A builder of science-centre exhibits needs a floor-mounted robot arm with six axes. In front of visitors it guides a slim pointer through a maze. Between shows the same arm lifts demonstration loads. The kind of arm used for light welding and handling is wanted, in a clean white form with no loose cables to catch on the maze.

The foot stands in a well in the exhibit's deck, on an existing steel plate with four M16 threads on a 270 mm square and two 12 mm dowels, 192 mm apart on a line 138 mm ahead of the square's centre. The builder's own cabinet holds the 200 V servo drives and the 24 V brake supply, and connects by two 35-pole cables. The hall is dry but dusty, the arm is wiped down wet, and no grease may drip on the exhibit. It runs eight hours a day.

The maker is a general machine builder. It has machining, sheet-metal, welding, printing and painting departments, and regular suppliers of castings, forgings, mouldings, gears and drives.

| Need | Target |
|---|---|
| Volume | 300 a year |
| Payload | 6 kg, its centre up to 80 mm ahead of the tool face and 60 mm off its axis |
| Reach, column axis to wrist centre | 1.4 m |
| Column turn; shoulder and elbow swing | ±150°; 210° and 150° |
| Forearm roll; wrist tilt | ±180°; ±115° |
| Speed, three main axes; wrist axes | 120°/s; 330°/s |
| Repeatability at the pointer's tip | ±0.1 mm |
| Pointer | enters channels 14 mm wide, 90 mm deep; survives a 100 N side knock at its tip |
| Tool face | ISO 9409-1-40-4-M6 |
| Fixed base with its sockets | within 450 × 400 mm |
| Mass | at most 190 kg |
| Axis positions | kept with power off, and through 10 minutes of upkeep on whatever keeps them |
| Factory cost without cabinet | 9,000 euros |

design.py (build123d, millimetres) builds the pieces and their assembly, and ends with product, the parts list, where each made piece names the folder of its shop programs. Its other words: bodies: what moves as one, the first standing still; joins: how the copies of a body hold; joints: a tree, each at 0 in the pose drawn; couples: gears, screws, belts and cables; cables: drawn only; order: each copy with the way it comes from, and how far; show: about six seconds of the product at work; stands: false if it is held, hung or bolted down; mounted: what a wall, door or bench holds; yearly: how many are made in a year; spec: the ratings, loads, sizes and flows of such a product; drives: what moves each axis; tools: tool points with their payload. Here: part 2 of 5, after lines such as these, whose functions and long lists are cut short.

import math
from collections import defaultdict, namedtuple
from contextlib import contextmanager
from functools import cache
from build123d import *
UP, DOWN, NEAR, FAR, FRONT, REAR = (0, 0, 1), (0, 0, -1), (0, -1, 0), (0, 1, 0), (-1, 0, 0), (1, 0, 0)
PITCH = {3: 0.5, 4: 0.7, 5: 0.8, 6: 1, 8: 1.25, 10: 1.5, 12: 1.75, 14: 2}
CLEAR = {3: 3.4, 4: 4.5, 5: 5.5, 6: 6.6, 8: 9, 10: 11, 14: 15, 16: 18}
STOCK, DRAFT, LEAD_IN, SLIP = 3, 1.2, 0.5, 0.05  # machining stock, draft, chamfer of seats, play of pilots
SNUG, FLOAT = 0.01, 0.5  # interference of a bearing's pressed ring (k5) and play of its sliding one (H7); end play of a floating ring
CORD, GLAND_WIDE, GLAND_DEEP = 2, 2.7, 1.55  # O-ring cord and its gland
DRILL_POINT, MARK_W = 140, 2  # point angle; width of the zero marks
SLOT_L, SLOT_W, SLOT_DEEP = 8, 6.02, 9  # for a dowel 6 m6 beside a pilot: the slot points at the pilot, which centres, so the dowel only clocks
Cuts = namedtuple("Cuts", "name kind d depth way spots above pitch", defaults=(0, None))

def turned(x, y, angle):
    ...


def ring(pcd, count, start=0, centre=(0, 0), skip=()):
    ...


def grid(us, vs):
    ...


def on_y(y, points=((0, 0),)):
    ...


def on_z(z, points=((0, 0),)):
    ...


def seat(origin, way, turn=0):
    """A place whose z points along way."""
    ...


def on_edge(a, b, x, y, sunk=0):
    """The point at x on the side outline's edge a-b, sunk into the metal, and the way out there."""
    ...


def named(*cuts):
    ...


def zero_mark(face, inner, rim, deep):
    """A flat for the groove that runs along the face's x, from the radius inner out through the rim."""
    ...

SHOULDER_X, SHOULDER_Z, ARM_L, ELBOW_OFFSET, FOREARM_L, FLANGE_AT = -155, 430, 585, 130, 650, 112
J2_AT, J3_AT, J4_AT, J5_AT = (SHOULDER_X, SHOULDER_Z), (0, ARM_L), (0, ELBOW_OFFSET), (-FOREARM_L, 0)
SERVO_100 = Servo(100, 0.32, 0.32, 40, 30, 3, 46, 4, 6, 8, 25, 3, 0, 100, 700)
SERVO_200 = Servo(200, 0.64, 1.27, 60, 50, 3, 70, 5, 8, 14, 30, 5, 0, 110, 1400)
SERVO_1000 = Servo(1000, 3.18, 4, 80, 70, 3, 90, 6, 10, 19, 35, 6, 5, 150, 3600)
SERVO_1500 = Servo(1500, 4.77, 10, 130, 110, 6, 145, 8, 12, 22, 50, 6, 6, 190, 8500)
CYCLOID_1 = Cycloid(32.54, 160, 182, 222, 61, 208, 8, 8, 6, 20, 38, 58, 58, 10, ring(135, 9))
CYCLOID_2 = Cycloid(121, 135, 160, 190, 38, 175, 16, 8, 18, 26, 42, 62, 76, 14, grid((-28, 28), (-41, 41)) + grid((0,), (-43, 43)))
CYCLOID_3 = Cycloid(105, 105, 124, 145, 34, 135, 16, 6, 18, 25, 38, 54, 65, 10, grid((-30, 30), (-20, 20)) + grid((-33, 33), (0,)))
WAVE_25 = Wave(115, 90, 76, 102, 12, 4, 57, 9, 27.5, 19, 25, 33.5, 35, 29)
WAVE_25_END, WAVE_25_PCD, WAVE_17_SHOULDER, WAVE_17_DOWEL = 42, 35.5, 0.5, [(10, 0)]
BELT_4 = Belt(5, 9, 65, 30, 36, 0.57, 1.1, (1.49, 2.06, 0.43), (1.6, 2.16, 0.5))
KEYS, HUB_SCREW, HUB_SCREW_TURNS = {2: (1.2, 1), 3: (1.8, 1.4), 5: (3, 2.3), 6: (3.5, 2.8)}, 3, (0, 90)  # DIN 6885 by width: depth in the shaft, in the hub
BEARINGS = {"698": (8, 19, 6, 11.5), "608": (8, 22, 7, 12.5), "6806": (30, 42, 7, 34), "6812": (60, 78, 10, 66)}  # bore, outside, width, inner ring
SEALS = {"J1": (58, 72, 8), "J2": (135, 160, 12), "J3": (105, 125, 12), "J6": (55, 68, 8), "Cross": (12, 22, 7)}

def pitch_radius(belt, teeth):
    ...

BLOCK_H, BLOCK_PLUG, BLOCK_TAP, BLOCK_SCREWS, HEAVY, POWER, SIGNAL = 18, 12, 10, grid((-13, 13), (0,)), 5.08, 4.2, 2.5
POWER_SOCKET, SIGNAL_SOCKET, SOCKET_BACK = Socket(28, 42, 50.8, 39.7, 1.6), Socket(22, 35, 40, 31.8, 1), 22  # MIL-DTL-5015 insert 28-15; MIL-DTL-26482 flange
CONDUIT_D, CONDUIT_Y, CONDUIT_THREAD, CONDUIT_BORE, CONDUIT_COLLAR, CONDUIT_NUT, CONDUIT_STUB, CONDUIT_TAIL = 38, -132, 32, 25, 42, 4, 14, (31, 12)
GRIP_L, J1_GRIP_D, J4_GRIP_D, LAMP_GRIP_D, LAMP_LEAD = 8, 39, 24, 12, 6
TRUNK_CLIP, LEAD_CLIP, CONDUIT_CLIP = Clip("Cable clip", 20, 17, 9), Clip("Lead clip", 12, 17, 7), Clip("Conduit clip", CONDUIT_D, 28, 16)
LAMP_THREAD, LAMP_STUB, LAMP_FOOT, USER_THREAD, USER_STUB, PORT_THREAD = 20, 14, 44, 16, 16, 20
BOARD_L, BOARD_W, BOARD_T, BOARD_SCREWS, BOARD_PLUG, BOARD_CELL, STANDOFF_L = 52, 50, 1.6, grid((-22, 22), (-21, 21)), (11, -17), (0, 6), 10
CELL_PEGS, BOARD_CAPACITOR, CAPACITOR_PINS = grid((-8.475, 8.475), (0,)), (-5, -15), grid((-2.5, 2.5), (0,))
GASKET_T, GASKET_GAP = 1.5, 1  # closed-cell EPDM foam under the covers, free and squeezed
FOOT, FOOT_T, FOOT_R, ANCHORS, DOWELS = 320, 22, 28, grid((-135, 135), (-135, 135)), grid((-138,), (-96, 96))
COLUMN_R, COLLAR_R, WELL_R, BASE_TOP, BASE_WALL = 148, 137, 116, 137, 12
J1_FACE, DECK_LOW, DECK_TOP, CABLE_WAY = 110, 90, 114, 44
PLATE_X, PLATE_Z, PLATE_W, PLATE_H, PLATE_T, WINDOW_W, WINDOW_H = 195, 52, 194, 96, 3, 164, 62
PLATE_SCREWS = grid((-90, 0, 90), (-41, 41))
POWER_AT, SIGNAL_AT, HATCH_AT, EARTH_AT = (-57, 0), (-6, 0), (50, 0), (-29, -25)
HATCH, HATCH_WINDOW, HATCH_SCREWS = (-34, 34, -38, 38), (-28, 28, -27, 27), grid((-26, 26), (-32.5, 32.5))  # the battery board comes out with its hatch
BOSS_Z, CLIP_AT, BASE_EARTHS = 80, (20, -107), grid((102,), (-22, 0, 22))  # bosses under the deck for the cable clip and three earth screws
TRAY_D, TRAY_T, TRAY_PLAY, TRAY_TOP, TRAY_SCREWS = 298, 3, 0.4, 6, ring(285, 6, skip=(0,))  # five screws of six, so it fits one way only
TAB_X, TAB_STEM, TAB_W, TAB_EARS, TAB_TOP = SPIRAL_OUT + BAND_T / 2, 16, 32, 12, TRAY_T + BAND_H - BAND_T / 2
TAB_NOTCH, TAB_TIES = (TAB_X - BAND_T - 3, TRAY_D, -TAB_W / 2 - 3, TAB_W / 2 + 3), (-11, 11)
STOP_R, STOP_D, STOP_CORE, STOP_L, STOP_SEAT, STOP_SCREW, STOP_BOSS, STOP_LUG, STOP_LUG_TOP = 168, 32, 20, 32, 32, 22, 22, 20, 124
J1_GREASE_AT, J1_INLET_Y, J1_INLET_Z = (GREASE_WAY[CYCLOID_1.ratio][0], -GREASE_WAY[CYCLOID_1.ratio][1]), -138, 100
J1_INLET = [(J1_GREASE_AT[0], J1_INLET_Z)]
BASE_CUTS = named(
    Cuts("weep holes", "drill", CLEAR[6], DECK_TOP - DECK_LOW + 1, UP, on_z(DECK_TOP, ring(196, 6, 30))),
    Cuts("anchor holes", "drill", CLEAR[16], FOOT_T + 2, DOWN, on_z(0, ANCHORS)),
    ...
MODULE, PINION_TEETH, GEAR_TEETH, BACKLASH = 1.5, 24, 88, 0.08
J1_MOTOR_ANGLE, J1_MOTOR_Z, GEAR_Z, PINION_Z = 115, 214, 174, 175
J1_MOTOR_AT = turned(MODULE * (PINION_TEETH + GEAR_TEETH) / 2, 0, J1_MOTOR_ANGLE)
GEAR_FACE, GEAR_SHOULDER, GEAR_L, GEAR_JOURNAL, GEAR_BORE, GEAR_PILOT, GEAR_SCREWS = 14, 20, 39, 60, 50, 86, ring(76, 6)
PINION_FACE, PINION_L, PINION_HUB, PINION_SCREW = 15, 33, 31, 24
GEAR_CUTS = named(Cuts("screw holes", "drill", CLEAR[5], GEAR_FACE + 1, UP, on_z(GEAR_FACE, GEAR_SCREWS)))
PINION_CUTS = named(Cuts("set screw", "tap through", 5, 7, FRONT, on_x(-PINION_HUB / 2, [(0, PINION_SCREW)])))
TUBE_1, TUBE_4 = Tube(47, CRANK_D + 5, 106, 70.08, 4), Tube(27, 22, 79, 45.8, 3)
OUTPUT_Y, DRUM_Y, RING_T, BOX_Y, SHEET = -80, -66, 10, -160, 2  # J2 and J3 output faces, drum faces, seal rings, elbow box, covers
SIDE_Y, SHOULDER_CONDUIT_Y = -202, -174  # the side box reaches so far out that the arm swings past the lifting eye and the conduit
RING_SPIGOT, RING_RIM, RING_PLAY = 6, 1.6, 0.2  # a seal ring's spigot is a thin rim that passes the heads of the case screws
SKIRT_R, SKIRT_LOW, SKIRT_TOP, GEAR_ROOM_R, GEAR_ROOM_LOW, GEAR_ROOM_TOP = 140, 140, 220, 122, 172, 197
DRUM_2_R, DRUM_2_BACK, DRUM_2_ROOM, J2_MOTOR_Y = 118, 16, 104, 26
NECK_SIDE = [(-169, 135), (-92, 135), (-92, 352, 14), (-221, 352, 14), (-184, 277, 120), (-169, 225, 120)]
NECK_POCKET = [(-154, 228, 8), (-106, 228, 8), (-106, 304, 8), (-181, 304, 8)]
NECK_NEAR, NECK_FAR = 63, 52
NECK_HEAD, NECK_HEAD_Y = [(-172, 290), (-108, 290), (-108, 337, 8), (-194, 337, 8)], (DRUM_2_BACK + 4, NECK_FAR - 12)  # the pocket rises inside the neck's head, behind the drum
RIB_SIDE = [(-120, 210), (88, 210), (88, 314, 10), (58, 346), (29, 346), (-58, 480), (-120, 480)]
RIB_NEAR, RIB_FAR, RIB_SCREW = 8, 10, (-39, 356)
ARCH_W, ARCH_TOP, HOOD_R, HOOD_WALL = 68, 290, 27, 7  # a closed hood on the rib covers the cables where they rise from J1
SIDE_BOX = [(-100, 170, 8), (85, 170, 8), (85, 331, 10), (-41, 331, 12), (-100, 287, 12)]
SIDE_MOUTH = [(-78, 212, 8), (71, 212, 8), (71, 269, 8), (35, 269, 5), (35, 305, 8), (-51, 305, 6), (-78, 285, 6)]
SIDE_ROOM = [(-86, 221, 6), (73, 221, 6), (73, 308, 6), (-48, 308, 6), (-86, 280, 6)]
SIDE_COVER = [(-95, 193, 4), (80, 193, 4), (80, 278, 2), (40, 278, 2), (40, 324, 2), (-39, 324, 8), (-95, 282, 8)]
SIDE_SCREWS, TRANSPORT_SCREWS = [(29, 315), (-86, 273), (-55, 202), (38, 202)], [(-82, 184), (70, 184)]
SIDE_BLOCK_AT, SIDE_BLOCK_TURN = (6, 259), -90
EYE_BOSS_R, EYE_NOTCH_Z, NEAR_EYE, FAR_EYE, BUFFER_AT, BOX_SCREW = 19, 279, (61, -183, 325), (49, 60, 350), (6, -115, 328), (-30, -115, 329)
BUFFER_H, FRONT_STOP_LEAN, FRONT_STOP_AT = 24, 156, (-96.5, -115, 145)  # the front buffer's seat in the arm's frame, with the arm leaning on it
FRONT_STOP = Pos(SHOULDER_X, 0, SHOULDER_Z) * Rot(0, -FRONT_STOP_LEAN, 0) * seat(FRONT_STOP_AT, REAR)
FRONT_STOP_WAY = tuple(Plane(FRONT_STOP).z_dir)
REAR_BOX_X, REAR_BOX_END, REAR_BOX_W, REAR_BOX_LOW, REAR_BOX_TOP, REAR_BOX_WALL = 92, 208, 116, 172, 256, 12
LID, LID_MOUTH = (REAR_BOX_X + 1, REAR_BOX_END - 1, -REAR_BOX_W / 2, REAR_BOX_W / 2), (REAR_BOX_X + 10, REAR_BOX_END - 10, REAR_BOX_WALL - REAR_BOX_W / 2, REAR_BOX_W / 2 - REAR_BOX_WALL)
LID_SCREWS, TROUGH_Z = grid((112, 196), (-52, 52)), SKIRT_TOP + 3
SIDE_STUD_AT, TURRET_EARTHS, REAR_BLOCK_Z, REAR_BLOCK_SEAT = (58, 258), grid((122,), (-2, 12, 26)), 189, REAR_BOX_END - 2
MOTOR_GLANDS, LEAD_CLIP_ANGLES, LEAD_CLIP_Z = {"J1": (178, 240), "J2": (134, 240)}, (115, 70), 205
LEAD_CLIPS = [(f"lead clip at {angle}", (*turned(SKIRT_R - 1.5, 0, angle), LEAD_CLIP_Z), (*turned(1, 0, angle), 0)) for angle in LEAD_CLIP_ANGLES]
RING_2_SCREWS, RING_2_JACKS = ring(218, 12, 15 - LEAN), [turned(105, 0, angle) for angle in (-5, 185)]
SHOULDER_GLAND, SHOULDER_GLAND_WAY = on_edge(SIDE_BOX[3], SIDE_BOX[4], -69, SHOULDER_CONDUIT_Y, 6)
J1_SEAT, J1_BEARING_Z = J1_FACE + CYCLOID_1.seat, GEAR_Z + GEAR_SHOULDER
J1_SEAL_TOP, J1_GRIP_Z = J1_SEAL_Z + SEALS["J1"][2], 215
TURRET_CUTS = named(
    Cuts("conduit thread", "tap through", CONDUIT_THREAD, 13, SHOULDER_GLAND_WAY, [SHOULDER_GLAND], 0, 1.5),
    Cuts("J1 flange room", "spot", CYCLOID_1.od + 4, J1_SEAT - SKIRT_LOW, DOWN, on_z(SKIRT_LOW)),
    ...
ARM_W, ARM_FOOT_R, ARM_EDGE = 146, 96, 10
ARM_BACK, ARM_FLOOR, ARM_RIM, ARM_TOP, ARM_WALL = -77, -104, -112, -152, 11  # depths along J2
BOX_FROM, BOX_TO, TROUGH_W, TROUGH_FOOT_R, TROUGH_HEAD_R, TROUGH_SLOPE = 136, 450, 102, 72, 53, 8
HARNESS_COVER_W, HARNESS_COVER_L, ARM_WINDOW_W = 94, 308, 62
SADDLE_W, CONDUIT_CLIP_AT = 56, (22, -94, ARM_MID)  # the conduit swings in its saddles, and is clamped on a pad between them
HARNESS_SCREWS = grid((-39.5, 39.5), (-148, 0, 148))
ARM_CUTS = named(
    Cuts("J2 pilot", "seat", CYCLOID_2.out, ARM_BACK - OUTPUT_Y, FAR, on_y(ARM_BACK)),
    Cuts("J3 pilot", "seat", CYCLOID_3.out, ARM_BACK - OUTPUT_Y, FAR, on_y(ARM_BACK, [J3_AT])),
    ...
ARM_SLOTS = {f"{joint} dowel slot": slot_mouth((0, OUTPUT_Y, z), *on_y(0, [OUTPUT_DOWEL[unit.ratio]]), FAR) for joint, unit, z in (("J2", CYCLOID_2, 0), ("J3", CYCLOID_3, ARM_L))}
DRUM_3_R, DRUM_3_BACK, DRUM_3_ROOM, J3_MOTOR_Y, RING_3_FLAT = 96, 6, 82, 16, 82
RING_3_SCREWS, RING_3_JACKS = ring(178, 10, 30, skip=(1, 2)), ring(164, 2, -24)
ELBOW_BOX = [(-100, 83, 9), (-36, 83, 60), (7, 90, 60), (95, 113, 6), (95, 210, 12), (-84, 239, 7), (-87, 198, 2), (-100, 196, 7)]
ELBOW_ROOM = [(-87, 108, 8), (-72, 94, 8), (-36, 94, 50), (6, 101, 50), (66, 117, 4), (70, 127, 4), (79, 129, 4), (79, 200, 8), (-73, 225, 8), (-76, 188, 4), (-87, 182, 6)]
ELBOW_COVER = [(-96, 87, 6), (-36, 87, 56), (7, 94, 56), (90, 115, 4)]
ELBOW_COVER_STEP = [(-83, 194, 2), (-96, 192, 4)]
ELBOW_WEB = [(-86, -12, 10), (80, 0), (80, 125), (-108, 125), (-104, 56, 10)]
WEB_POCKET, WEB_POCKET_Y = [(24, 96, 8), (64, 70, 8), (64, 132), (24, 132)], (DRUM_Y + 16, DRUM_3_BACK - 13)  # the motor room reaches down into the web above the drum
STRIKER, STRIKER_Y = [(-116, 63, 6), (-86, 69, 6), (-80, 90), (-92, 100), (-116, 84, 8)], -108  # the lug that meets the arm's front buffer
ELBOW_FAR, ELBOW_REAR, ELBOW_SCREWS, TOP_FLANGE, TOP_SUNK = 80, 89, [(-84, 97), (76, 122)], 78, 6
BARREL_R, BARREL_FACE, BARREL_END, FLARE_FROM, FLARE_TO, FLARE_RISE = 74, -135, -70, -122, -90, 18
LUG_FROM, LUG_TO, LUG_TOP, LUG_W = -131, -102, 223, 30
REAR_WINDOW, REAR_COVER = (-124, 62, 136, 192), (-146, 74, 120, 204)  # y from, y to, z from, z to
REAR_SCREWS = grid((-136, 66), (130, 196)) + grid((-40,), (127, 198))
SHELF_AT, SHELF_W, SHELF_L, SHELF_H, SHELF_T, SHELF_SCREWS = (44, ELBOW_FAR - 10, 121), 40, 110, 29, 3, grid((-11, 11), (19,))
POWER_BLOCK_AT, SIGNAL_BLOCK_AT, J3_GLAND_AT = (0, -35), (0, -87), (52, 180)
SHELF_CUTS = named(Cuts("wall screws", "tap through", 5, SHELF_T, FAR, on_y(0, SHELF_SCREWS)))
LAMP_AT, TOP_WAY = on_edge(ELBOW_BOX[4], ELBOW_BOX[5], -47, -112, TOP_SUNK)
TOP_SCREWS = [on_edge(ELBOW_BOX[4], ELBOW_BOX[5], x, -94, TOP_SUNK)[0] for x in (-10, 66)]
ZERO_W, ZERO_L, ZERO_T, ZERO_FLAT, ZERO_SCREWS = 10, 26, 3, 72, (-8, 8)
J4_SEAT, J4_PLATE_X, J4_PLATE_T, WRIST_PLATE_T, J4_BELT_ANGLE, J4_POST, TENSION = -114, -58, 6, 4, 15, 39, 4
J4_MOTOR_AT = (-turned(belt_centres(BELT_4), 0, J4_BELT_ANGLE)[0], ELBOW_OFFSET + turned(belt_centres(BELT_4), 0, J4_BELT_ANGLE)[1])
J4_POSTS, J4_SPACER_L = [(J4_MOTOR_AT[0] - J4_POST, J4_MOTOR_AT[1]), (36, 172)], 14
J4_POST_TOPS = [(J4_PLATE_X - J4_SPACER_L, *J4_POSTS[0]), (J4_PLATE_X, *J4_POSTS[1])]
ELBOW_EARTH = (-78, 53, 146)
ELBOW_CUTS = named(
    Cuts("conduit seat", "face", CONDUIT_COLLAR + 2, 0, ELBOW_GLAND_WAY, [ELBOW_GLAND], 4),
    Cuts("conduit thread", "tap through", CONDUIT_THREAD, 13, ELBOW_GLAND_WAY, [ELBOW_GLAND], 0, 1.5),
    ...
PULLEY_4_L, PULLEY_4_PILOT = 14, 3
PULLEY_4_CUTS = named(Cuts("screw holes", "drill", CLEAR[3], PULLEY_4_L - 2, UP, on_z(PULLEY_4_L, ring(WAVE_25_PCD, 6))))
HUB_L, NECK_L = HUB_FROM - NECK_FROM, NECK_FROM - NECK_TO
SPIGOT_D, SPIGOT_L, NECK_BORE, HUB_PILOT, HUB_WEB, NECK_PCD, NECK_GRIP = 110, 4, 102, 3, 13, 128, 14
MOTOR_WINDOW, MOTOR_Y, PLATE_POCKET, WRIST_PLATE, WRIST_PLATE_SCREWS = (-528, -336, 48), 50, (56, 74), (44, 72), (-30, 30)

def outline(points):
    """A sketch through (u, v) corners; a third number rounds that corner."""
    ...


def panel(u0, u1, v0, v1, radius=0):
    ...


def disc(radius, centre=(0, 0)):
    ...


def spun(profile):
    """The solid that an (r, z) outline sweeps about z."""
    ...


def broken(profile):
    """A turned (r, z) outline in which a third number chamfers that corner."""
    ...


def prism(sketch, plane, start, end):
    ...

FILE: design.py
def drawn(sketch, plane, above, below=0, edge=0, draft=DRAFT):
    """A cast body that narrows by its draft to each side of plane, with its end edges rounded."""
    halves = []
    for height, side in ((above, 1), (below, -1)):
        if height:
            with BuildPart() as half:
                extrude(sketch, height, taper=draft)
                radius = edge[side < 0] if isinstance(edge, tuple) else edge
                if radius:
                    fillet(half.faces().sort_by(Axis.Z)[-1].edges(), radius)
            halves.append(half.part if side > 0 else half.part.mirror(Plane.XY))
    with BuildPart() as whole:
        add([plane.location * half for half in halves])
    return whole.part


def blended(first, second, radius):
    """Two cast bodies as one, with a fillet where they meet."""
    with BuildPart() as whole:
        add([first, second])
        fillet(new_edges(first, second, combined=whole.part), radius)
    return whole.part


def hole_sizes(cut):
    """Drill diameter, depth of its full diameter, and depth of the tap or reamer."""
    pitch = cut.pitch or PITCH.get(cut.d, 0)
    if cut.kind == "tap":
        return cut.d - pitch, cut.depth + 2 * pitch, cut.depth
    if cut.kind == "tap through":
        return cut.d - pitch, cut.depth + 4 * pitch, cut.depth + 2.2 * pitch
    if cut.kind == "ream":
        return cut.d - 0.2, cut.depth + 1, cut.depth
    return cut.d, cut.depth, 0


def machined(cuts):
    """Takes the cuts out of the part that is being built."""
    for cut in cuts.values():
        r = cut.d / 2
        if cut.kind == "groove":
            add(seat(*cut.spots, cut.way) * spun(panel(r, r + GLAND_WIDE, -cut.depth, 0)), mode=Mode.SUBTRACT)
            continue
        if cut.kind in ("spot", "face"):
            wall = [(r, cut.above), (r, -cut.depth), (0, -cut.depth)]
        elif cut.kind == "seat":
            wall = [(r + LEAD_IN + cut.above, cut.above), (r, -LEAD_IN), (r, -cut.depth), (0, -cut.depth)]
        else:
            drill, deep, sized = hole_sizes(cut)
            step = [(r, -sized), (drill / 2, -sized)] if sized else []
            wall = [(r, cut.above), *step, (drill / 2, -deep), (0, -deep - drill / 2 / math.tan(math.radians(DRILL_POINT / 2)))]
        tool = spun([(0, cut.above), *wall][::-1])
        add([seat(spot, cut.way) * tool for spot in cut.spots], mode=Mode.SUBTRACT)


def faced(flats):
    """Takes milled flats out of the part that is being built."""
    for plane, points, height in flats.values():
        add(prism(outline(points), plane, 0, height), mode=Mode.SUBTRACT)


def slotted(slots):
    """Takes dowel slots with their lead-ins out of the part that is being built."""
    with BuildPart() as slot:
        with BuildSketch():
            SlotOverall(SLOT_L, SLOT_W)
        extrude(amount=-SLOT_DEEP)
        with BuildSketch():
            SlotOverall(SLOT_L + 2 * LEAD_IN, SLOT_W + 2 * LEAD_IN)
        extrude(amount=-2 * LEAD_IN, taper=45)
    add([mouth.location * slot.part for mouth in slots.values()], mode=Mode.SUBTRACT)


def cored_pocket(points, near, far):
    """A rounded lobe of a core, with that side outline, between two depths along y."""
    return drawn(outline(points), side_plane((near + far) / 2), (far - near) / 2, (far - near) / 2, edge=4)


def side_plane(y):
    """The plane at y as seen from the near side: u is x, v is z."""
    return Plane.XZ.offset(-y)


def spur_outline(module, teeth):
    pitch_r, alpha = module * teeth / 2, math.radians(20)
    base_r, root_r, tip_r = pitch_r * math.cos(alpha), pitch_r - 1.25 * module, pitch_r + module
    low = max(base_r, root_r)

    def flank(r, tooth, side):
        roll = math.acos(base_r / max(r, base_r))
        half = (math.pi * module / 2 - BACKLASH) / (2 * pitch_r) + math.tan(alpha) - alpha - math.tan(roll) + roll
        return turned(r, 0, 360 * tooth / teeth + side * math.degrees(half))

    with BuildSketch() as sketch:
        with BuildLine():
            edges = []
            for k in range(teeth):
                for side in (-1, 1):
                    edges.append(Edge.make_three_point_arc(*[flank(r, k, side) for r in (low, (low + tip_r) / 2, tip_r)]))
                    if low > root_r:
                        edges.append(Edge.make_line(flank(root_r, k, side), flank(low, k, side)))
                edges.append(Edge.make_line(flank(tip_r, k, -1), flank(tip_r, k, 1)))
                edges.append(Edge.make_line(flank(root_r, k, 1), flank(root_r, k + 1, -1)))
            add(edges)
        make_face()
    return sketch.sketch


def turned_piece(profile, cuts=None, flats=None, key_seats=()):
    with BuildPart() as part:
        revolve(Plane.XZ * outline(broken(profile)), Axis.Z)
        for key in key_seats:
            with BuildSketch(Plane.YZ.offset(key.floor)):
                with Locations((0, key.z)):
                    SlotOverall(key.long, key.wide, rotation=90)
            extrude(amount=key.crown - key.floor, mode=Mode.SUBTRACT)
        faced(flats or {})
        machined(cuts or {})
    return part.part


def flat_piece(points, thickness, holes=(), slots=()):
    """A laser-cut plate. holes and slots: (diameter, places); the slots run along x."""
    with BuildPart() as plate:
        with BuildSketch():
            add(outline(points))
            for d, places in holes:
                with Locations(*places):
                    Circle(d / 2, mode=Mode.SUBTRACT)
            for d, places in slots:
                with Locations(*places):
                    SlotCenterToCenter(TENSION, d, mode=Mode.SUBTRACT)
        extrude(amount=thickness)
    return plate.part


def gasket_piece(rim, window, screw, screws):
    with BuildPart() as frame:
        with BuildSketch():
            add(rim)
            add(window, mode=Mode.SUBTRACT)
            with Locations(*screws):
                Circle(CLEAR[screw] / 2, mode=Mode.SUBTRACT)
        extrude(amount=GASKET_T)
    return frame.part


def about(centre, points, angle=0):
    return [(centre[0] + u, centre[1] + v) for u, v in (turned(*p, angle) for p in points)]


# ================================================================ base
# Flats: the plane of the finished face, the outline that is milled on it, and the height that is cleared.
BASE_FLATS = {
    "sole": (Plane((0, 0, 0), (1, 0, 0), DOWN), panel(-FOOT / 2 - 8, PLATE_X + 12, -FOOT / 2 - 8, FOOT / 2 + 8), STOCK + 2),
    "J1 zero mark": zero_mark(seat((0, 0, BASE_TOP), UP, 90), COLLAR_R - 10, COLLAR_R, 2),
    "grease inlet seat": (Plane(seat(*on_y(J1_INLET_Y, J1_INLET), NEAR)), panel(-24, 48, -11, BASE_TOP - J1_INLET_Z), STOCK + 2),
    "plate face": (Plane.YZ.offset(PLATE_X), panel(-PLATE_W / 2 - 12, PLATE_W / 2 + 12, -4, 2 * PLATE_Z + 4), STOCK + 2)}


@cache
def base_body():
    sole = Plane.XY.offset(-STOCK)
    top = BASE_TOP + STOCK
    with BuildPart() as body:
        add(drawn(outline(panel(-FOOT / 2, FOOT / 2, -FOOT / 2, FOOT / 2, FOOT_R)), sole, FOOT_T + STOCK, edge=4))
        add(spun([(0, 0), (COLUMN_R + 6, 0), (COLUMN_R + 6, FOOT_T - 1), (COLUMN_R - 1, FOOT_T + 4, 8), (COLLAR_R, top), (0, top)]))
        add(drawn(outline(panel(80, PLATE_X + STOCK + 1.5, -PLATE_W / 2 - 7, PLATE_W / 2 + 7, 8)), sole, 2 * PLATE_Z + STOCK, edge=4))
        add(drawn(outline(panel(WELL_R + 8, STOP_R + 24, -STOP_LUG / 2, STOP_LUG / 2, 4)), Plane.XY.offset(DECK_LOW + 6), STOP_LUG_TOP - DECK_LOW - 6, edge=2))
        add(spun([(0, DECK_TOP), (WELL_R, DECK_TOP, 4), (WELL_R + 2, top + 1), (0, top + 1)]), mode=Mode.SUBTRACT)
    return body.part


@cache
def base_room():
    """The hollow under the deck, with the cable way and the tunnel to the connector plate."""
    with BuildPart() as room:
        add(spun([(0, -STOCK - 20), (COLUMN_R - BASE_WALL - 1, -STOCK - 20), (COLUMN_R - BASE_WALL, -STOCK), (COLLAR_R - BASE_WALL + 3, DECK_LOW, 10),
                  (CABLE_WAY / 2 + 1, DECK_LOW, 6), (CABLE_WAY / 2 - 1, DECK_TOP + 16), (0, DECK_TOP + 16)]))
        window = panel(-WINDOW_W / 2, WINDOW_W / 2, PLATE_Z - WINDOW_H / 2, PLATE_Z + WINDOW_H / 2, 6)
        add(prism(outline(window), Plane.YZ, 60, PLATE_X + 30))
        boss = spun([(0, BOSS_Z - 2), (7, BOSS_Z - 2), (8, DECK_LOW + 1), (0, DECK_LOW + 1)])
        add([Pos(*spot) * boss for spot in (CLIP_AT, *BASE_EARTHS)], mode=Mode.SUBTRACT)
    return room.part


def make_base():
    with BuildPart() as base:
        add(base_body())
        add(base_room(), mode=Mode.SUBTRACT)
        faced(BASE_FLATS)
        machined(BASE_CUTS)
    return base.part


def tray_floor():
    with BuildPart() as floor:
        with BuildSketch() as sketch:
            Circle(TRAY_D / 2)
            add(outline(panel(*TAB_NOTCH, 2)), mode=Mode.SUBTRACT)
            fillet(sketch.vertices().group_by(Axis.X)[-1], 2)
            add(outline(panel(0, TAB_X - TRAY_T, -TAB_STEM / 2, TAB_STEM / 2)))
            with Locations(*TRAY_SCREWS):
                Circle(CLEAR[4] / 2, mode=Mode.SUBTRACT)
        extrude(amount=TRAY_T)
    return floor.part


def tray_tab():
    """The tab above its bend, laid flat; v is the height over the tray's underside."""
    half = [(TAB_STEM / 2, 2 * TRAY_T), (TAB_STEM / 2, TAB_EARS), (TAB_W / 2, TAB_EARS, 2), (TAB_W / 2, TAB_TOP, 2)]
    return flat_piece(half + [(-u, *rest) for u, *rest in half[::-1]], TRAY_T)


def make_cable_tray():
    with BuildPart() as tray:
        add([tray_floor(), Plane.YZ.offset(TAB_X) * tray_tab()])
        root = Plane.YZ.offset(TAB_X - TRAY_T) * outline(panel(-TAB_STEM / 2, TAB_STEM / 2, 0, TRAY_T))
        revolve(root, Axis((TAB_X - TRAY_T, 0, 2 * TRAY_T), NEAR), 90)
    return tray.part


def socket_screws(socket):
    return ring(socket.pitch * math.sqrt(2), 4, 45)


CONNECTOR_PLATE_TAPS = [(3, about(POWER_AT, socket_screws(POWER_SOCKET)) + about(SIGNAL_AT, socket_screws(SIGNAL_SOCKET))), (4, about(HATCH_AT, HATCH_SCREWS))]
PLATE_OUTLINE = panel(-PLATE_W / 2, PLATE_W / 2, -PLATE_H / 2, PLATE_H / 2, 5)


def make_connector_plate():
    holes = [(CLEAR[5], PLATE_SCREWS), (POWER_SOCKET.d + 0.5, [POWER_AT]), (SIGNAL_SOCKET.d + 0.5, [SIGNAL_AT])]
    with BuildPart() as plate:
        add(flat_piece(PLATE_OUTLINE, PLATE_T, holes + CONNECTOR_PLATE_TAPS))
        extrude(Pos(HATCH_AT) * outline(panel(*HATCH_WINDOW, 3)), PLATE_T, mode=Mode.SUBTRACT)
    return plate.part


def make_connector_gasket():
    return gasket_piece(outline(PLATE_OUTLINE), outline(panel(-WINDOW_W / 2, WINDOW_W / 2, -WINDOW_H / 2 - 4, WINDOW_H / 2 + 4, 3)), 5, PLATE_SCREWS)


def make_battery_hatch():
    return flat_piece(panel(*HATCH, 5), SHEET, [(CLEAR[4], HATCH_SCREWS), (CLEAR[3], BOARD_SCREWS)])


def make_battery_gasket():
    return gasket_piece(outline(panel(*HATCH, 5)), outline(panel(*HATCH_WINDOW, 3)), 4, HATCH_SCREWS)


def make_battery_board():
    return flat_piece(panel(-BOARD_L / 2, BOARD_L / 2, -BOARD_W / 2, BOARD_W / 2), BOARD_T, [(3.2, BOARD_SCREWS + about(BOARD_CELL, CELL_PEGS)), (1, about(BOARD_CAPACITOR, CAPACITOR_PINS))])


def tube_profile(tube):
    return [(tube.bore / 2, 0, 1), (tube.flange / 2, 0, 0.5), (tube.flange / 2, tube.thick), (tube.d / 2, tube.thick), (tube.d / 2, tube.length, 0.5), (tube.bore / 2, tube.length, 1)]


def make_j1_guide_tube():
    return turned_piece(tube_profile(TUBE_1))


def make_j4_guide_tube():
    return turned_piece(tube_profile(TUBE_4))


STOP_PROFILE = [(0, -STOP_SEAT), ((STOP_CORE - SLIP) / 2, -STOP_SEAT, 1), ((STOP_CORE - SLIP) / 2, STOP_L, 1), (0, STOP_L)]
STOP_GROOVE_D, STOP_GROOVE_W = 17, 6


def make_j1_stop_core():
    with BuildPart() as pin:
        add(turned_piece(STOP_PROFILE))
        add(spun(panel(STOP_GROOVE_D / 2, STOP_CORE, -STOP_SCREW - STOP_GROOVE_W / 2, STOP_GROOVE_W / 2 - STOP_SCREW)), mode=Mode.SUBTRACT)
    return pin.part


# ================================================================ turret
GEAR_TIP, PINION_TIP, KEYWAY_TO = MODULE * (GEAR_TEETH / 2 + 1), MODULE * (PINION_TEETH / 2 + 1), SERVO_1000.shaft / 2 + KEYS[SERVO_1000.key][1]
GEAR_TRACK = GEAR_SHOULDER + BEARINGS["6812"][2]  # the bearing passes the seal's track without touching it
GEAR_PROFILE = [(GEAR_BORE / 2, 2, 0.5), (GEAR_PILOT / 2, 2), (GEAR_PILOT / 2, 0, 0.5), (GEAR_TIP, 0, 0.5), (GEAR_TIP, GEAR_FACE, 0.5), (GEAR_JOURNAL / 2 + 2.5, GEAR_FACE, 0.8),
                (GEAR_JOURNAL / 2 + 2.5, GEAR_SHOULDER), ((GEAR_JOURNAL + SNUG) / 2, GEAR_SHOULDER), ((GEAR_JOURNAL + SNUG) / 2, GEAR_TRACK, 0.5),
                (SEALS["J1"][0] / 2, GEAR_TRACK), (SEALS["J1"][0] / 2, GEAR_L, 1), (GEAR_BORE / 2, GEAR_L, 0.5)]
PINION_PROFILE = [(SERVO_1000.shaft / 2, 0, 0.5), (PINION_TIP, 0, 1), (PINION_TIP, PINION_FACE, 0.5), (PINION_HUB / 2, PINION_FACE, 0.5), (PINION_HUB / 2, PINION_L, 0.5), (SERVO_1000.shaft / 2, PINION_L, 0.5)]


def tooth_gaps(teeth, face):
    with BuildPart() as gaps:
        with BuildSketch():
            Circle(MODULE * (teeth / 2 + 2))
            add(spur_outline(MODULE, teeth), mode=Mode.SUBTRACT)
        extrude(amount=face)
    return gaps.part


def make_centre_gear():
    with BuildPart() as gear:
        add(turned_piece(GEAR_PROFILE, GEAR_CUTS))
        add(tooth_gaps(GEAR_TEETH, GEAR_FACE), mode=Mode.SUBTRACT)
    return gear.part


def make_j1_pinion():
    with BuildPart() as pinion:
        add(turned_piece(PINION_PROFILE, PINION_CUTS))
        add(tooth_gaps(PINION_TEETH, PINION_FACE), mode=Mode.SUBTRACT)
        Box(KEYWAY_TO, SERVO_1000.key, PINION_L, align=(Align.MIN, Align.CENTER, Align.MIN), mode=Mode.SUBTRACT)  # DIN 6885
    return pinion.part


def motor_flat(servo, centre, y):
    half = servo.square / 2 + 5
    return Plane(*on_y(y, [centre]), (1, 0, 0), FAR), panel(-half, half, -half, half), STOCK + 1


MOTOR_PAD = SERVO_1000.square / 2 + 4

TURRET_FLATS = {
    "skirt face": (Plane((0, 0, SKIRT_LOW), (1, 0, 0), DOWN), panel(-STOP_R - STOP_BOSS - 4, SKIRT_R + 4, -SKIRT_R - 4, SKIRT_R + 4), STOCK + 4),
    "J1 zero mark": zero_mark(seat((0, 0, SKIRT_LOW), DOWN, -90), COLLAR_R - 10, SKIRT_R, 2),
    "side cover face": (side_plane(SIDE_Y), panel(-112, 97, 160, EYE_NOTCH_Z), STOCK + 1),
    "side cover face by the eye": (side_plane(SIDE_Y), panel(-112, 41, EYE_NOTCH_Z - 12, 341), STOCK + 1),
    "conduit seat": (Plane(seat(SHOULDER_GLAND, SHOULDER_GLAND_WAY)), panel(-50, 50, SIDE_Y - SHOULDER_CONDUIT_Y - 4, CONDUIT_COLLAR / 2 + 2), 6),
    "front buffer seat": (Plane(seat(FRONT_STOP.position, FRONT_STOP_WAY, 180)), panel(-28, 28, -22, 30), STOCK + 1),
    **{f"{name}, seat": (Plane(seat(spot, way, 90)), panel(LEAD_CLIP_Z - SKIRT_TOP, 9, -24, 24), STOCK) for name, spot, way in LEAD_CLIPS},
    "block screw seat": (Plane.YZ.offset(REAR_BLOCK_SEAT), panel(-REAR_BOX_W / 2 - 4, REAR_BOX_W / 2 + 4, REAR_BOX_LOW, REAR_BLOCK_Z + BLOCK_H - 3), STOCK),
    "J2 motor face": motor_flat(SERVO_1500, J2_AT, J2_MOTOR_Y),
    "J1 motor pad": (Plane((*J1_MOTOR_AT, J1_MOTOR_Z)), panel(-MOTOR_PAD, MOTOR_PAD, -MOTOR_PAD, MOTOR_PAD, 11), 7),
    "lid face": (Plane.XY.offset(REAR_BOX_TOP), panel(REAR_BOX_X, REAR_BOX_END + 14, -REAR_BOX_W / 2 - 14, REAR_BOX_W / 2 + 14, 11), STOCK + 1)}


def drum(unit, servo, centre, radius, back, motor_y):
    """The drum round a cycloidal unit, with the square boss for its motor."""
    half = servo.square / 2 + 3
    with BuildPart() as body:
        add(drawn(disc(radius, centre), Plane.XZ, STOCK - DRUM_Y, back, edge=(0, back - 2)))
        add(drawn(outline(panel(centre[0] - half, centre[0] + half, centre[1] - half, centre[1] + half, 12)), Plane.XZ, 0, motor_y + STOCK))
    return body.part


def drum_room(unit, servo, centre, room, back, motor_y):
    """The cored inside of a drum, with a print at each end."""
    mouth, pilot, hole = (unit.od + 4) / 2 - STOCK, unit.pilot / 2 - STOCK, servo.pilot / 2 - STOCK
    ledge, behind, wall = OUTPUT_Y + unit.seat - STOCK, OUTPUT_Y + unit.back + 5, back - 12
    profile = [(0, DRUM_Y - 20), (mouth - 2, DRUM_Y - 20), (mouth, ledge), (pilot, ledge), (pilot - 1, behind), (room, behind, 5), (room - 1, wall, 5),
               (hole, wall), (hole - 2, motor_y + 24), (0, motor_y + 24)]
    return seat(on_y(0, [centre])[0], FAR) * spun(profile)


@cache
def turret_body():
    eye_x, eye_y, eye_z = NEAR_EYE
    eye_boss = [(FAR_EYE[0] + u, FAR_EYE[2] + v, 7) for u, v in ((-EYE_BOSS_R, -36), (EYE_BOSS_R + 12, -36), (EYE_BOSS_R - 2, 3), (-EYE_BOSS_R, 3))]
    low, high = [(FRONT_STOP * Pos(0, v, 4.5)).position for v in (27, -27)]
    stop_lug = [(low.X, low.Z, 6), (-88, low.Z - 8), (-88, high.Z), (high.X, high.Z, 6)]
    neck, rib = drawn(outline(NECK_SIDE), Plane.XZ, NECK_NEAR, NECK_FAR, edge=11), drawn(outline(RIB_SIDE), Plane.XZ, RIB_NEAR, RIB_FAR, edge=4)
    rear_box = drawn(outline(panel(70, REAR_BOX_END, REAR_BOX_LOW, REAR_BOX_TOP + STOCK, 6)), Plane.XZ, REAR_BOX_W / 2, REAR_BOX_W / 2, edge=3)
    with BuildPart() as skirt:
        add(drawn(outline(panel(-SKIRT_R - 10, SKIRT_R + 10, SKIRT_LOW - 5.5, SKIRT_TOP)), Plane.XZ, SKIRT_R + 1, SKIRT_R + 1))
        add(spun([(0, SKIRT_LOW - 10), (SKIRT_R, SKIRT_LOW - 10), (SKIRT_R, SKIRT_TOP + 1, 12), (0, SKIRT_TOP + 1)]), mode=Mode.INTERSECT)
    with BuildPart() as notch:
        add(drawn(outline(panel(eye_x - EYE_BOSS_R - 1.5, 110, EYE_NOTCH_Z - 0.5, 345)), side_plane(SIDE_Y - STOCK - 1), 0, eye_y - SIDE_Y + STOCK + 1))
        with Locations((eye_x, eye_y + 0.5, eye_z)):
            Cylinder(EYE_BOSS_R, 120, mode=Mode.SUBTRACT)
    with BuildPart() as box:
        add(drawn(outline(SIDE_BOX), Plane.XZ, STOCK - SIDE_Y, RIB_FAR + 2, edge=(0, 4)))
        add(drawn(outline(panel(BUFFER_AT[0] - 26, BUFFER_AT[0] + 26, 308, BUFFER_AT[2] + 5, 6)), Plane.XZ, 26 - BUFFER_AT[1], 6, edge=(2, 0)))
        add(notch.part, mode=Mode.SUBTRACT)
    with BuildPart() as body:
        add(blended(blended(skirt.part, rear_box, 5), box.part, 5))
        add(blended(blended(drum(CYCLOID_2, SERVO_1500, J2_AT, DRUM_2_R, DRUM_2_BACK, J2_MOTOR_Y), neck, 8), rib, 5))
        add(spun([(0, SKIRT_TOP - 10), (HOOD_R, SKIRT_TOP - 10), (HOOD_R, ARCH_TOP + HOOD_WALL - 2, 12), (0, ARCH_TOP + HOOD_WALL)]))
        add(drawn(outline(eye_boss), Plane.XZ, RIB_NEAR + 3, FAR_EYE[1] + EYE_BOSS_R, edge=4))
        add(drawn(outline(stop_lug), Plane.XZ, 26 - FRONT_STOP_AT[1], edge=2))
        add(drawn(outline(panel(-STOP_R - STOP_BOSS, -SKIRT_R, SKIRT_LOW - 4, SKIRT_LOW + STOP_SEAT + 12, 6)), Plane.XZ, STOP_BOSS + 4, STOP_BOSS + 4, edge=4))
    return body.part


@cache
def turret_rooms():
    """The cored hollows: gear room, J2 drum, neck pocket, and the cable rooms"""
    low, boss = SKIRT_LOW - 30, J1_BEARING_Z - STOCK
    flange, pilot = (CYCLOID_1.od + 4) / 2 - STOCK, CYCLOID_1.pilot / 2 - STOCK
    inner = REAR_BOX_W / 2 - REAR_BOX_WALL
    with BuildPart() as rooms:
        add(spun([(0, low - 4), (flange, low), (flange, J1_SEAT - STOCK), (pilot, J1_SEAT - STOCK), (pilot, GEAR_ROOM_LOW), (GEAR_ROOM_R, GEAR_ROOM_LOW, 6),
                  (GEAR_ROOM_R, GEAR_ROOM_TOP, 6), (52, GEAR_ROOM_TOP, 4), (47, boss), (GEAR_JOURNAL / 2 - 1, boss), (GEAR_JOURNAL / 2 - 1, J1_GRIP_Z - STOCK),
                  (J1_GRIP_D / 2 - STOCK, J1_GRIP_Z - STOCK), (J1_GRIP_D / 2 - STOCK, SKIRT_TOP + 12), (0, SKIRT_TOP + 12)]))
        add(prism(outline(SIDE_ROOM), Plane.XZ, RIB_NEAR - 4, -NEAR_EYE[1] - EYE_BOSS_R))
        add(prism(outline(SIDE_MOUTH), Plane.XZ, 100, 24 - SIDE_Y))
        add(prism(outline(panel(-ARCH_W / 2, ARCH_W / 2, SKIRT_TOP + 2, ARCH_TOP, 12)), Plane.XZ, -4, 12))
        add(spun([(0, SKIRT_TOP + 2), (HOOD_R - HOOD_WALL, SKIRT_TOP + 2), (HOOD_R - HOOD_WALL, ARCH_TOP - 2, 6), (0, ARCH_TOP - 2)]))
        trough = [(REAR_BOX_X - 10, TROUGH_Z), (SKIRT_R + 2, TROUGH_Z, 6), (SKIRT_R + 4, REAR_BOX_LOW + 10, 6), (REAR_BOX_END - 10, REAR_BOX_LOW + 10, 6), (REAR_BOX_END - 10, REAR_BOX_TOP + 20),
                  (REAR_BOX_X + 10, REAR_BOX_TOP + 20), (REAR_BOX_X + 10, REAR_BOX_TOP - 7), (REAR_BOX_X - 10, REAR_BOX_TOP - 7)]
        add(prism(outline(trough), Plane.XZ, -inner, inner))
        add(prism(outline(panel(60, REAR_BOX_X, TROUGH_Z, REAR_BOX_TOP - 7)), Plane.XZ, RIB_NEAR - 4, inner))
    with BuildPart() as neck:
        add(prism(outline(NECK_POCKET), Plane.XZ, -NECK_FAR - 40, NECK_NEAR - 13))
        add(cored_pocket(NECK_HEAD, *NECK_HEAD_Y))
    return [rooms.part, drum_room(CYCLOID_2, SERVO_1500, J2_AT, DRUM_2_ROOM, DRUM_2_BACK, J2_MOTOR_Y), neck.part]


def make_turret():
    with BuildPart() as turret:
        add(turret_body())
        add(turret_rooms(), mode=Mode.SUBTRACT)
        faced(TURRET_FLATS)
        machined(TURRET_CUTS)
    return turret.part


def make_turret_side_cover():
    return flat_piece(SIDE_COVER, SHEET, [(CLEAR[5], SIDE_SCREWS), (CLEAR[4], about(SIDE_BLOCK_AT, BLOCK_SCREWS, SIDE_BLOCK_TURN))])


def make_turret_side_gasket():
    return gasket_piece(outline(SIDE_COVER), outline(SIDE_MOUTH), 5, SIDE_SCREWS)


def make_turret_lid():
    return flat_piece(panel(*LID, 4), SHEET, [(CLEAR[5], LID_SCREWS)])


def make_turret_lid_gasket():
    return gasket_piece(outline(panel(*LID, 4)), outline(panel(*LID_MOUTH, 3)), 5, LID_SCREWS)


def ring_profile(unit, seal, radius):
    """A seal ring: spigot and seal seat toward the drum, a shoulder for the seal outside."""
    spigot, lip = (unit.od + 4 - RING_PLAY) / 2, seal[2] - 3
    return [(seal[1] / 2, -3, 0.5), (spigot - RING_RIM, -3), (spigot - RING_RIM, -RING_SPIGOT), (spigot, -RING_SPIGOT, 0.5), (spigot, 0),
            (radius - 1.5, 0, 0.5), (radius - 1.5, RING_T, 2), (seal[1] / 2 - 3, RING_T, 0.3), (seal[1] / 2 - 3, lip), (seal[1] / 2, lip)]


def ring_cuts(screws, jacks):
    return named(Cuts("heads", "spot", 7.5, 4.5, UP, on_z(RING_T, screws)), Cuts("screw holes", "drill", CLEAR[4], RING_T - 3.5, UP, on_z(RING_T - 4.5, screws)),
                 Cuts("jacking holes", "tap through", 4, RING_T, UP, on_z(RING_T, jacks)))


RING_2_PROFILE, RING_2_CUTS = ring_profile(CYCLOID_2, SEALS["J2"], DRUM_2_R), ring_cuts(RING_2_SCREWS, RING_2_JACKS)
RING_3_PROFILE, RING_3_CUTS = ring_profile(CYCLOID_3, SEALS["J3"], DRUM_3_R), ring_cuts(RING_3_SCREWS, RING_3_JACKS)
J3_MARK_ANGLE = 150  # the marks of J2 and J3 meet those of the arm with the arm upright and the forearm level
RING_2_FLATS = {"J2 zero mark": zero_mark(Pos(0, 0, RING_T), ARM_FOOT_R - 4, DRUM_2_R, 0.5)}
RING_3_FLATS = {"flat under the elbow box": (Plane((0, RING_3_FLAT, 0), (1, 0, 0), FAR), panel(-66, 66, -RING_T - 1, 1), 15),
                "J3 zero mark": zero_mark(seat((0, 0, RING_T), UP, J3_MARK_ANGLE), ARM_W / 2 - 4, DRUM_3_R, 0.5)}


def make_j2_seal_ring():
    return turned_piece(RING_2_PROFILE, RING_2_CUTS, RING_2_FLATS)


def make_j3_seal_ring():
    return turned_piece(RING_3_PROFILE, RING_3_CUTS, RING_3_FLATS)


# ================================================================ upper arm
ARM_FLATS = {
    "back": (Plane((0, ARM_BACK, 0), (0, 0, 1), FAR), panel(-ARM_FOOT_R - 6, ARM_L + ARM_W / 2 + 6, -ARM_FOOT_R - 6, ARM_FOOT_R + 6), STOCK + 1),
    "J2 zero mark": zero_mark(seat((0, ARM_BACK, 0), FAR), ARM_FOOT_R - 6, ARM_FOOT_R, 2),
    "J3 zero mark": zero_mark(seat((0, ARM_BACK, ARM_L), FAR, -J3_MARK_ANGLE), ARM_W / 2 - 6, ARM_W / 2, 2),
    "cover face": (side_plane(ARM_TOP), panel(-ARM_W / 2, ARM_W / 2, BOX_FROM - 50, BOX_TO + 50), STOCK + 1)}


def keyhole(foot, width, blend):
    """The arm's plan: a round foot on J2 that blends into a bar with a round head on J3."""
    with BuildSketch() as plan:
        Circle(foot)
        Rectangle(width, ARM_L, align=(Align.CENTER, Align.MIN))
        fillet([v for v in plan.vertices() if 1 < v.Y < foot], blend)
        with Locations(J3_AT):
            Circle(width / 2)
    return plan.sketch


def arm_trough(sketch):
    """A dished recess that opens toward the near side."""
    with BuildPart() as trough:
        extrude(sketch, ARM_FLOOR - ARM_TOP + 10, taper=TROUGH_SLOPE)
        fillet(trough.faces().sort_by(Axis.Z)[-1].edges(), 6)
    return side_plane(ARM_TOP - 10).location * trough.part.mirror(Plane.XY)


@cache
def arm_body():
    top, rim, back = -ARM_TOP + 2, -ARM_RIM, -ARM_BACK - STOCK
    spread = (ARM_FLOOR - ARM_TOP + 10) * math.tan(math.radians(TROUGH_SLOPE))
    crest = [(-120, back - 1), (ARM_L + 100, back - 1), (ARM_L + 100, rim), (ARM_L - 30, rim, 110), (BOX_TO + 18, top, 70), (BOX_FROM - 18, top, 70), (40, rim, 110), (-120, rim)]
    with BuildSketch() as foot_trough:
        Circle(TROUGH_FOOT_R + spread)
        add(outline(panel(-TROUGH_W / 2 - spread, TROUGH_W / 2 + spread, -20, BOX_FROM, 18)))
        fillet([v for v in foot_trough.vertices() if 20 < v.Y < TROUGH_FOOT_R], 40)
    with BuildSketch() as head_trough:
        add(outline(panel(-TROUGH_HEAD_R - spread, TROUGH_HEAD_R + spread, BOX_TO, ARM_L)))
        fillet(head_trough.vertices().group_by(Axis.Y)[0], 18)
        with Locations(J3_AT):
            Circle(TROUGH_HEAD_R + spread)
    with BuildPart() as body:
        add(drawn(keyhole(ARM_FOOT_R, ARM_W, 80), side_plane(-back), top - back + 2))
        add(prism(outline(crest), Plane((0, 0, 0), (0, 0, 1), REAR), -110, 110), mode=Mode.INTERSECT)
        flanks = [e for f in body.faces() if abs(f.normal_at().Y) < 0.1 for e in f.edges()]
        fillet([e for f in body.faces() if f.normal_at().Y < -0.5 for e in f.edges() if e in flanks], ARM_EDGE)
        add([arm_trough(foot_trough.sketch), arm_trough(head_trough.sketch)], mode=Mode.SUBTRACT)
        saddle = [(-SADDLE_W / 2 - 1.5, ARM_TOP - 6), (SADDLE_W / 2 + 1.5, ARM_TOP - 6), (SADDLE_W / 2, ARM_FLOOR - 1, 16), (-SADDLE_W / 2, ARM_FLOOR - 1, 16)]
        add(prism(outline(saddle), Plane.XY, BOX_FROM - 16, BOX_TO + 16), mode=Mode.SUBTRACT)
    return body.part


@cache
def arm_room():
    """The box section's hollow, and the window under the harness cover"""
    half = ARM_W / 2 - ARM_WALL - 1
    with BuildPart() as room:
        add(drawn(outline(panel(-half, half, BOX_FROM + 16, BOX_TO - 16, 12)), side_plane(ARM_BACK - ARM_WALL), ARM_BACK - ARM_TOP - 2 * ARM_WALL, edge=6))
        fillet(room.faces().sort_by(Axis.Y)[-1].edges(), 5)
        add(drawn(outline(panel(-ARM_WINDOW_W / 2, ARM_WINDOW_W / 2, BOX_FROM + 20, BOX_TO - 20, 8)), side_plane(ARM_FLOOR), ARM_FLOOR - ARM_TOP + 26))
        x, y, z = CONDUIT_CLIP_AT
        add(drawn(outline(panel(x - CONDUIT_CLIP.reach - 8, x + 10, z - 10, z + 10, 6)), side_plane(y + 7), 7, edge=2), mode=Mode.SUBTRACT)
    return room.part


def make_upper_arm():
    with BuildPart() as arm:
        add(arm_body())
        add(arm_room(), mode=Mode.SUBTRACT)
        faced(ARM_FLATS)
        machined(ARM_CUTS)
        slotted(ARM_SLOTS)
    return arm.part


def make_harness_cover():
    return flat_piece(panel(-HARNESS_COVER_W / 2, HARNESS_COVER_W / 2, -HARNESS_COVER_L / 2, HARNESS_COVER_L / 2, 4), SHEET, [(CLEAR[5], HARNESS_SCREWS)])


# ================================================================ elbow
ELBOW_TOP = Plane(seat(on_edge(ELBOW_BOX[4], ELBOW_BOX[5], 0, BOX_Y, TOP_SUNK)[0], TOP_WAY))  # x runs down the slope, y into the box
TOP_FROM, TOP_TO, COVER_BEND = -80, 88, 2
ELBOW_FLATS = {
    "cover face": (side_plane(BOX_Y), panel(-104, 100, 78, 244), STOCK + 1),
    "drum face": (side_plane(DRUM_Y), panel(-DRUM_3_R - 2, DRUM_3_R + 2, -DRUM_3_R - 2, RING_3_FLAT + 1.5, 50), STOCK + 1),
    "zero flat": (side_plane(-ZERO_FLAT), panel(BARREL_FACE - 24, BARREL_FACE + ZERO_W + 1, ELBOW_OFFSET - 32, ELBOW_OFFSET + 32, 11), STOCK),
    "J3 motor face": motor_flat(SERVO_1000, (0, 0), J3_MOTOR_Y),
    "rear face": (Plane.YZ.offset(ELBOW_REAR), panel(BOX_Y - 8, ELBOW_FAR + 4, 100, 220), STOCK + 4),
    "top face": (ELBOW_TOP, panel(-104, 116, -20, TOP_FLANGE + 2, 11), TOP_SUNK),
    "bend relief": (Plane(ELBOW_TOP.location * Rot(45, 0, 0)).offset(-1.2), panel(-104, 116, -12, 12, 11), 2)}


@cache
def elbow_body():
    axis = seat((0, 0, ELBOW_OFFSET), REAR)
    with BuildPart() as barrel:
        add(axis * spun([(0, BARREL_FACE - 8), (BARREL_R, BARREL_FACE - 8), (BARREL_R, BARREL_END, 8), (0, BARREL_END + 14)]))
        with BuildSketch(Plane.YZ.offset(FLARE_FROM)):
            with Locations(J4_AT):
                Circle(BARREL_R - 1)
        with BuildSketch(Plane.YZ.offset(FLARE_TO + 8)):
            with Locations((0, ELBOW_OFFSET + FLARE_RISE + 9)):
                Circle(BARREL_R - 5)
        loft()
        add(drawn(outline(panel(BARREL_FACE - 4, 0, 0, 260)), Plane.XZ, 90, 90), mode=Mode.INTERSECT)
    with BuildPart() as body:
        add(blended(drawn(outline(ELBOW_BOX), Plane.XZ, STOCK - BOX_Y, ELBOW_FAR, edge=(0, 4)), barrel.part, 5))
        add(drum(CYCLOID_3, SERVO_1000, (0, 0), DRUM_3_R, DRUM_3_BACK, J3_MOTOR_Y))
        add(drawn(outline(ELBOW_WEB), Plane.XZ, -DRUM_Y - 4, DRUM_3_BACK - 1, edge=(6, 3)))
        add(drawn(outline(STRIKER), Plane.XZ, -STRIKER_Y, edge=3))
        add(drawn(outline(panel(LUG_FROM, LUG_TO, ELBOW_OFFSET + 60, LUG_TOP, 5)), Plane.XZ, LUG_W / 2, LUG_W / 2, edge=3))
    return body.part


@cache
def elbow_rooms():
    """The motor room with its three openings, and the J3 drum"""
    flange, pilot = (WAVE_25.od + 3) / 2 - STOCK, WAVE_25.body / 2 - STOCK
    with BuildPart() as room:
        add(prism(outline(ELBOW_ROOM), Plane.XZ, 10 - ELBOW_FAR, 24 - BOX_Y))
        add(prism(outline(panel(*REAR_WINDOW, 6)), Plane.YZ, 50, ELBOW_REAR + 28))
        add(cored_pocket(WEB_POCKET, *WEB_POCKET_Y))
        add(seat((0, 0, ELBOW_OFFSET), REAR) * spun([(0, BARREL_FACE - 32), (flange, BARREL_FACE - 28), (flange, J4_SEAT - STOCK), (pilot, J4_SEAT - STOCK), (pilot, BARREL_END - 12), (pilot - 8, BARREL_END + 4), (0, BARREL_END + 4)]))
        post = spun([(0, -40), (9, -40), (6.5, 2), (0, 2)])
        add([seat(spot, REAR) * post for spot in (*J4_POST_TOPS, ELBOW_EARTH)], mode=Mode.SUBTRACT)
    return [room.part, drum_room(CYCLOID_3, SERVO_1000, (0, 0), DRUM_3_ROOM, DRUM_3_BACK, J3_MOTOR_Y)]


def make_elbow_housing():
    with BuildPart() as housing:
        add(elbow_body())
        add(elbow_rooms(), mode=Mode.SUBTRACT)
        faced(ELBOW_FLATS)
        machined(ELBOW_CUTS)
    return housing.part


def elbow_cover_outline():
    """The cover's upright face, up to the start of its bend."""
    corners = [ELBOW_TOP.from_local_coords((u, 0, -COVER_BEND - drop)) for u, drop in ((TOP_TO + 3, 8), (TOP_TO, 4), (TOP_TO, 0), (TOP_FROM, 0), (TOP_FROM, 4))]
    return ELBOW_COVER + [(p.X, p.Z) for p in corners] + ELBOW_COVER_STEP


def elbow_cover_side():
    return flat_piece(elbow_cover_outline(), SHEET, [(CLEAR[5], ELBOW_SCREWS)])


def elbow_cover_top():
    """The cover's flange on the sloping top, from the end of its bend; it is notched to come off past the lamp."""
    (u, v), *screws = [tuple(ELBOW_TOP.to_local_coords(Vector(p) + (0, GASKET_GAP, 0)))[:2] for p in (LAMP_AT, *TOP_SCREWS)]
    room = LAMP_FOOT / 2 + 2
    corners = [(TOP_FROM, COVER_BEND), (TOP_TO, COVER_BEND), (TOP_TO, TOP_FLANGE, 6), (u + room, TOP_FLANGE, 6), (u + room, v - room, room - 4), (TOP_FROM, v - room, 6)]
    return flat_piece(corners, SHEET, [(CLEAR[5] + 0.5, screws)])


def make_elbow_cover():
    with BuildPart() as cover:
        with BuildSketch(Plane(ELBOW_TOP.location * Plane.YZ.offset(TOP_FROM).location)):
            with Locations((COVER_BEND, -COVER_BEND)):
                Circle(COVER_BEND + SHEET)
                Circle(COVER_BEND, mode=Mode.SUBTRACT)
                Rectangle(10, 10, align=(Align.MAX, Align.MIN), mode=Mode.INTERSECT)
        extrude(amount=TOP_TO - TOP_FROM)
        add(side_plane(BOX_Y).location * elbow_cover_side())
        add(ELBOW_TOP.location * elbow_cover_top())
    return cover.part


def make_elbow_side_gasket():
    return gasket_piece(outline(elbow_cover_outline()), outline(ELBOW_ROOM), 5, ELBOW_SCREWS)


def make_elbow_rear_cover():
    return flat_piece(panel(*REAR_COVER, 5), SHEET, [(CLEAR[5], REAR_SCREWS)])


def make_elbow_rear_gasket():
    return gasket_piece(outline(panel(*REAR_COVER, 5)), outline(panel(*REAR_WINDOW, 6)), 5, REAR_SCREWS)


SHELF_HOLES = about(POWER_BLOCK_AT, BLOCK_SCREWS, 90) + about(SIGNAL_BLOCK_AT, BLOCK_SCREWS, 90)


def make_block_shelf():
    section = [(-SHELF_L, 0), (0, 0, 2 * SHELF_T), (0, SHELF_H), (-SHELF_T, SHELF_H), (-SHELF_T, SHELF_T, SHELF_T), (-SHELF_L, SHELF_T)]
    with BuildPart() as shelf:
        extrude(Plane.YZ * outline(section), SHELF_W / 2, both=True)
        with Locations(*SHELF_HOLES):
            Hole(CLEAR[4] / 2)
        machined(SHELF_CUTS)
    return shelf.part


J4_PLATE_TAPS, WRIST_PLATE_TAPS = [(SERVO_200.screw, ring(SERVO_200.pcd, 4, 45))], [(SERVO_100.screw, ring(SERVO_100.pcd, 4, 45))]


def make_j4_motor_plate():
    """A bridge over both pulleys, which also holds the grip of the wrist's cables."""
    half = SERVO_200.square / 2 + 1
    near, far, grip = [(y - J4_MOTOR_AT[0], J4_MOTOR_AT[1] - z) for y, z in (*J4_POSTS, J4_AT)]
    corners = [(-half, -half, 4), (far[0] + 11, -half, 4), (far[0] + 11, far[1] + 10, 4), (grip[0] + 16, grip[1] + 19, 10), (-half, grip[1] + 19, 4), (near[0] - 11, 8, 4), (near[0] - 11, -8, 4)]
    return flat_piece(corners, J4_PLATE_T, [(SERVO_200.pilot + 0.4, [(0, 0)]), (J4_GRIP_D, [grip])] + J4_PLATE_TAPS, [(CLEAR[6], [near, far])])


def make_wrist_motor_plate():
    wide, high = WRIST_PLATE
    return flat_piece(panel(-wide / 2, wide / 2, -high / 2, high / 2, 6), WRIST_PLATE_T, [(SERVO_100.pilot + 0.4, [(0, 0)])] + WRIST_PLATE_TAPS, [(CLEAR[4], grid((0,), WRIST_PLATE_SCREWS))])


def make_zero_plate():
    with BuildPart() as plate:
        add(flat_piece(panel(-ZERO_W / 2, ZERO_W / 2, -ZERO_L / 2, ZERO_L / 2, 1), ZERO_T, [(CLEAR[3], grid((0,), ZERO_SCREWS))]))
        with Locations((0, 0, ZERO_T)):
            Box(ZERO_W, 0.2, 0.6, mode=Mode.SUBTRACT)  # the engraved zero line
    return plate.part


def groove_centres(belt, teeth):
    """The centres of the bottom and of one tip of the HTD groove that lies on x."""
    (radius, deep, tip), rim = belt.groove, pitch_radius(belt, teeth) - belt.land
    bottom = rim - deep + radius
    x = ((rim - tip) ** 2 + bottom ** 2 - (radius + tip) ** 2) / (2 * bottom)
    return Vector(bottom, 0), Vector(x, math.sqrt((rim - tip) ** 2 - x ** 2))


def pulley_grooves(belt, teeth, start, end):
    (radius, _, tip), (bottom, corner) = belt.groove, groove_centres(belt, teeth)
    flank, mouth = bottom + (corner - bottom).normalized() * radius, corner + corner.normalized() * tip
    with BuildSketch() as groove:
        with BuildLine():
            RadiusArc(flank, mouth, -tip)
            Line(mouth, mouth + (radius, 0))
            mirror(about=Plane.XZ)
            ThreePointArc(flank, bottom - (radius, 0), (flank.X, -flank.Y))
            Line(mouth + (radius, 0), (mouth.X + radius, -mouth.Y))
        make_face()
    with BuildPart() as grooves:
        with BuildSketch(Plane.XY.offset(start)):
            with PolarLocations(0, teeth):
                add(groove.sketch)
        extrude(amount=end - start, dir=UP)
    return grooves.part


PULLEY_4_R = pitch_radius(BELT_4, BELT_4.driven) - BELT_4.land

PULLEY_4_PROFILE = [(WAVE_25.bore / 2, PULLEY_4_PILOT), (WAVE_25_END / 2, PULLEY_4_PILOT), (WAVE_25_END / 2, 0, 0.5), (PULLEY_4_R, 0, 0.5), (PULLEY_4_R, PULLEY_4_L, 0.5), (WAVE_25.bore / 2, PULLEY_4_L, 0.3)]


def make_j4_pulley():  # HTD 5M
    with BuildPart() as pulley:
        add(turned_piece(PULLEY_4_PROFILE, PULLEY_4_CUTS))
        add(pulley_grooves(BELT_4, BELT_4.driven, 0, PULLEY_4_L), mode=Mode.SUBTRACT)
    return pulley.part


# ================================================================ forearm
HUB_PROFILE = [(TUBE_4.bore / 2 + 1, HUB_PILOT + TUBE_4.thick), (TUBE_4.flange / 2 + 0.1, HUB_PILOT + TUBE_4.thick), (TUBE_4.flange / 2 + 0.1, HUB_PILOT, 0.3), (WAVE_25.out / 2, HUB_PILOT), (WAVE_25.out / 2, 0, 0.5),
               (BARREL_R, 0, 0.5), (BARREL_R, HUB_L, 1), (SPIGOT_D / 2, HUB_L, 0.5), (SPIGOT_D / 2, HUB_WEB), (TUBE_4.bore / 2 + 1, HUB_WEB, 2)]
HUB_FLATS = {"zero flat": (Plane((-ZERO_FLAT, 0, 0), (0, 0, 1), FRONT), panel(-24, ZERO_W + 1, -32, 32, 11), STOCK)}
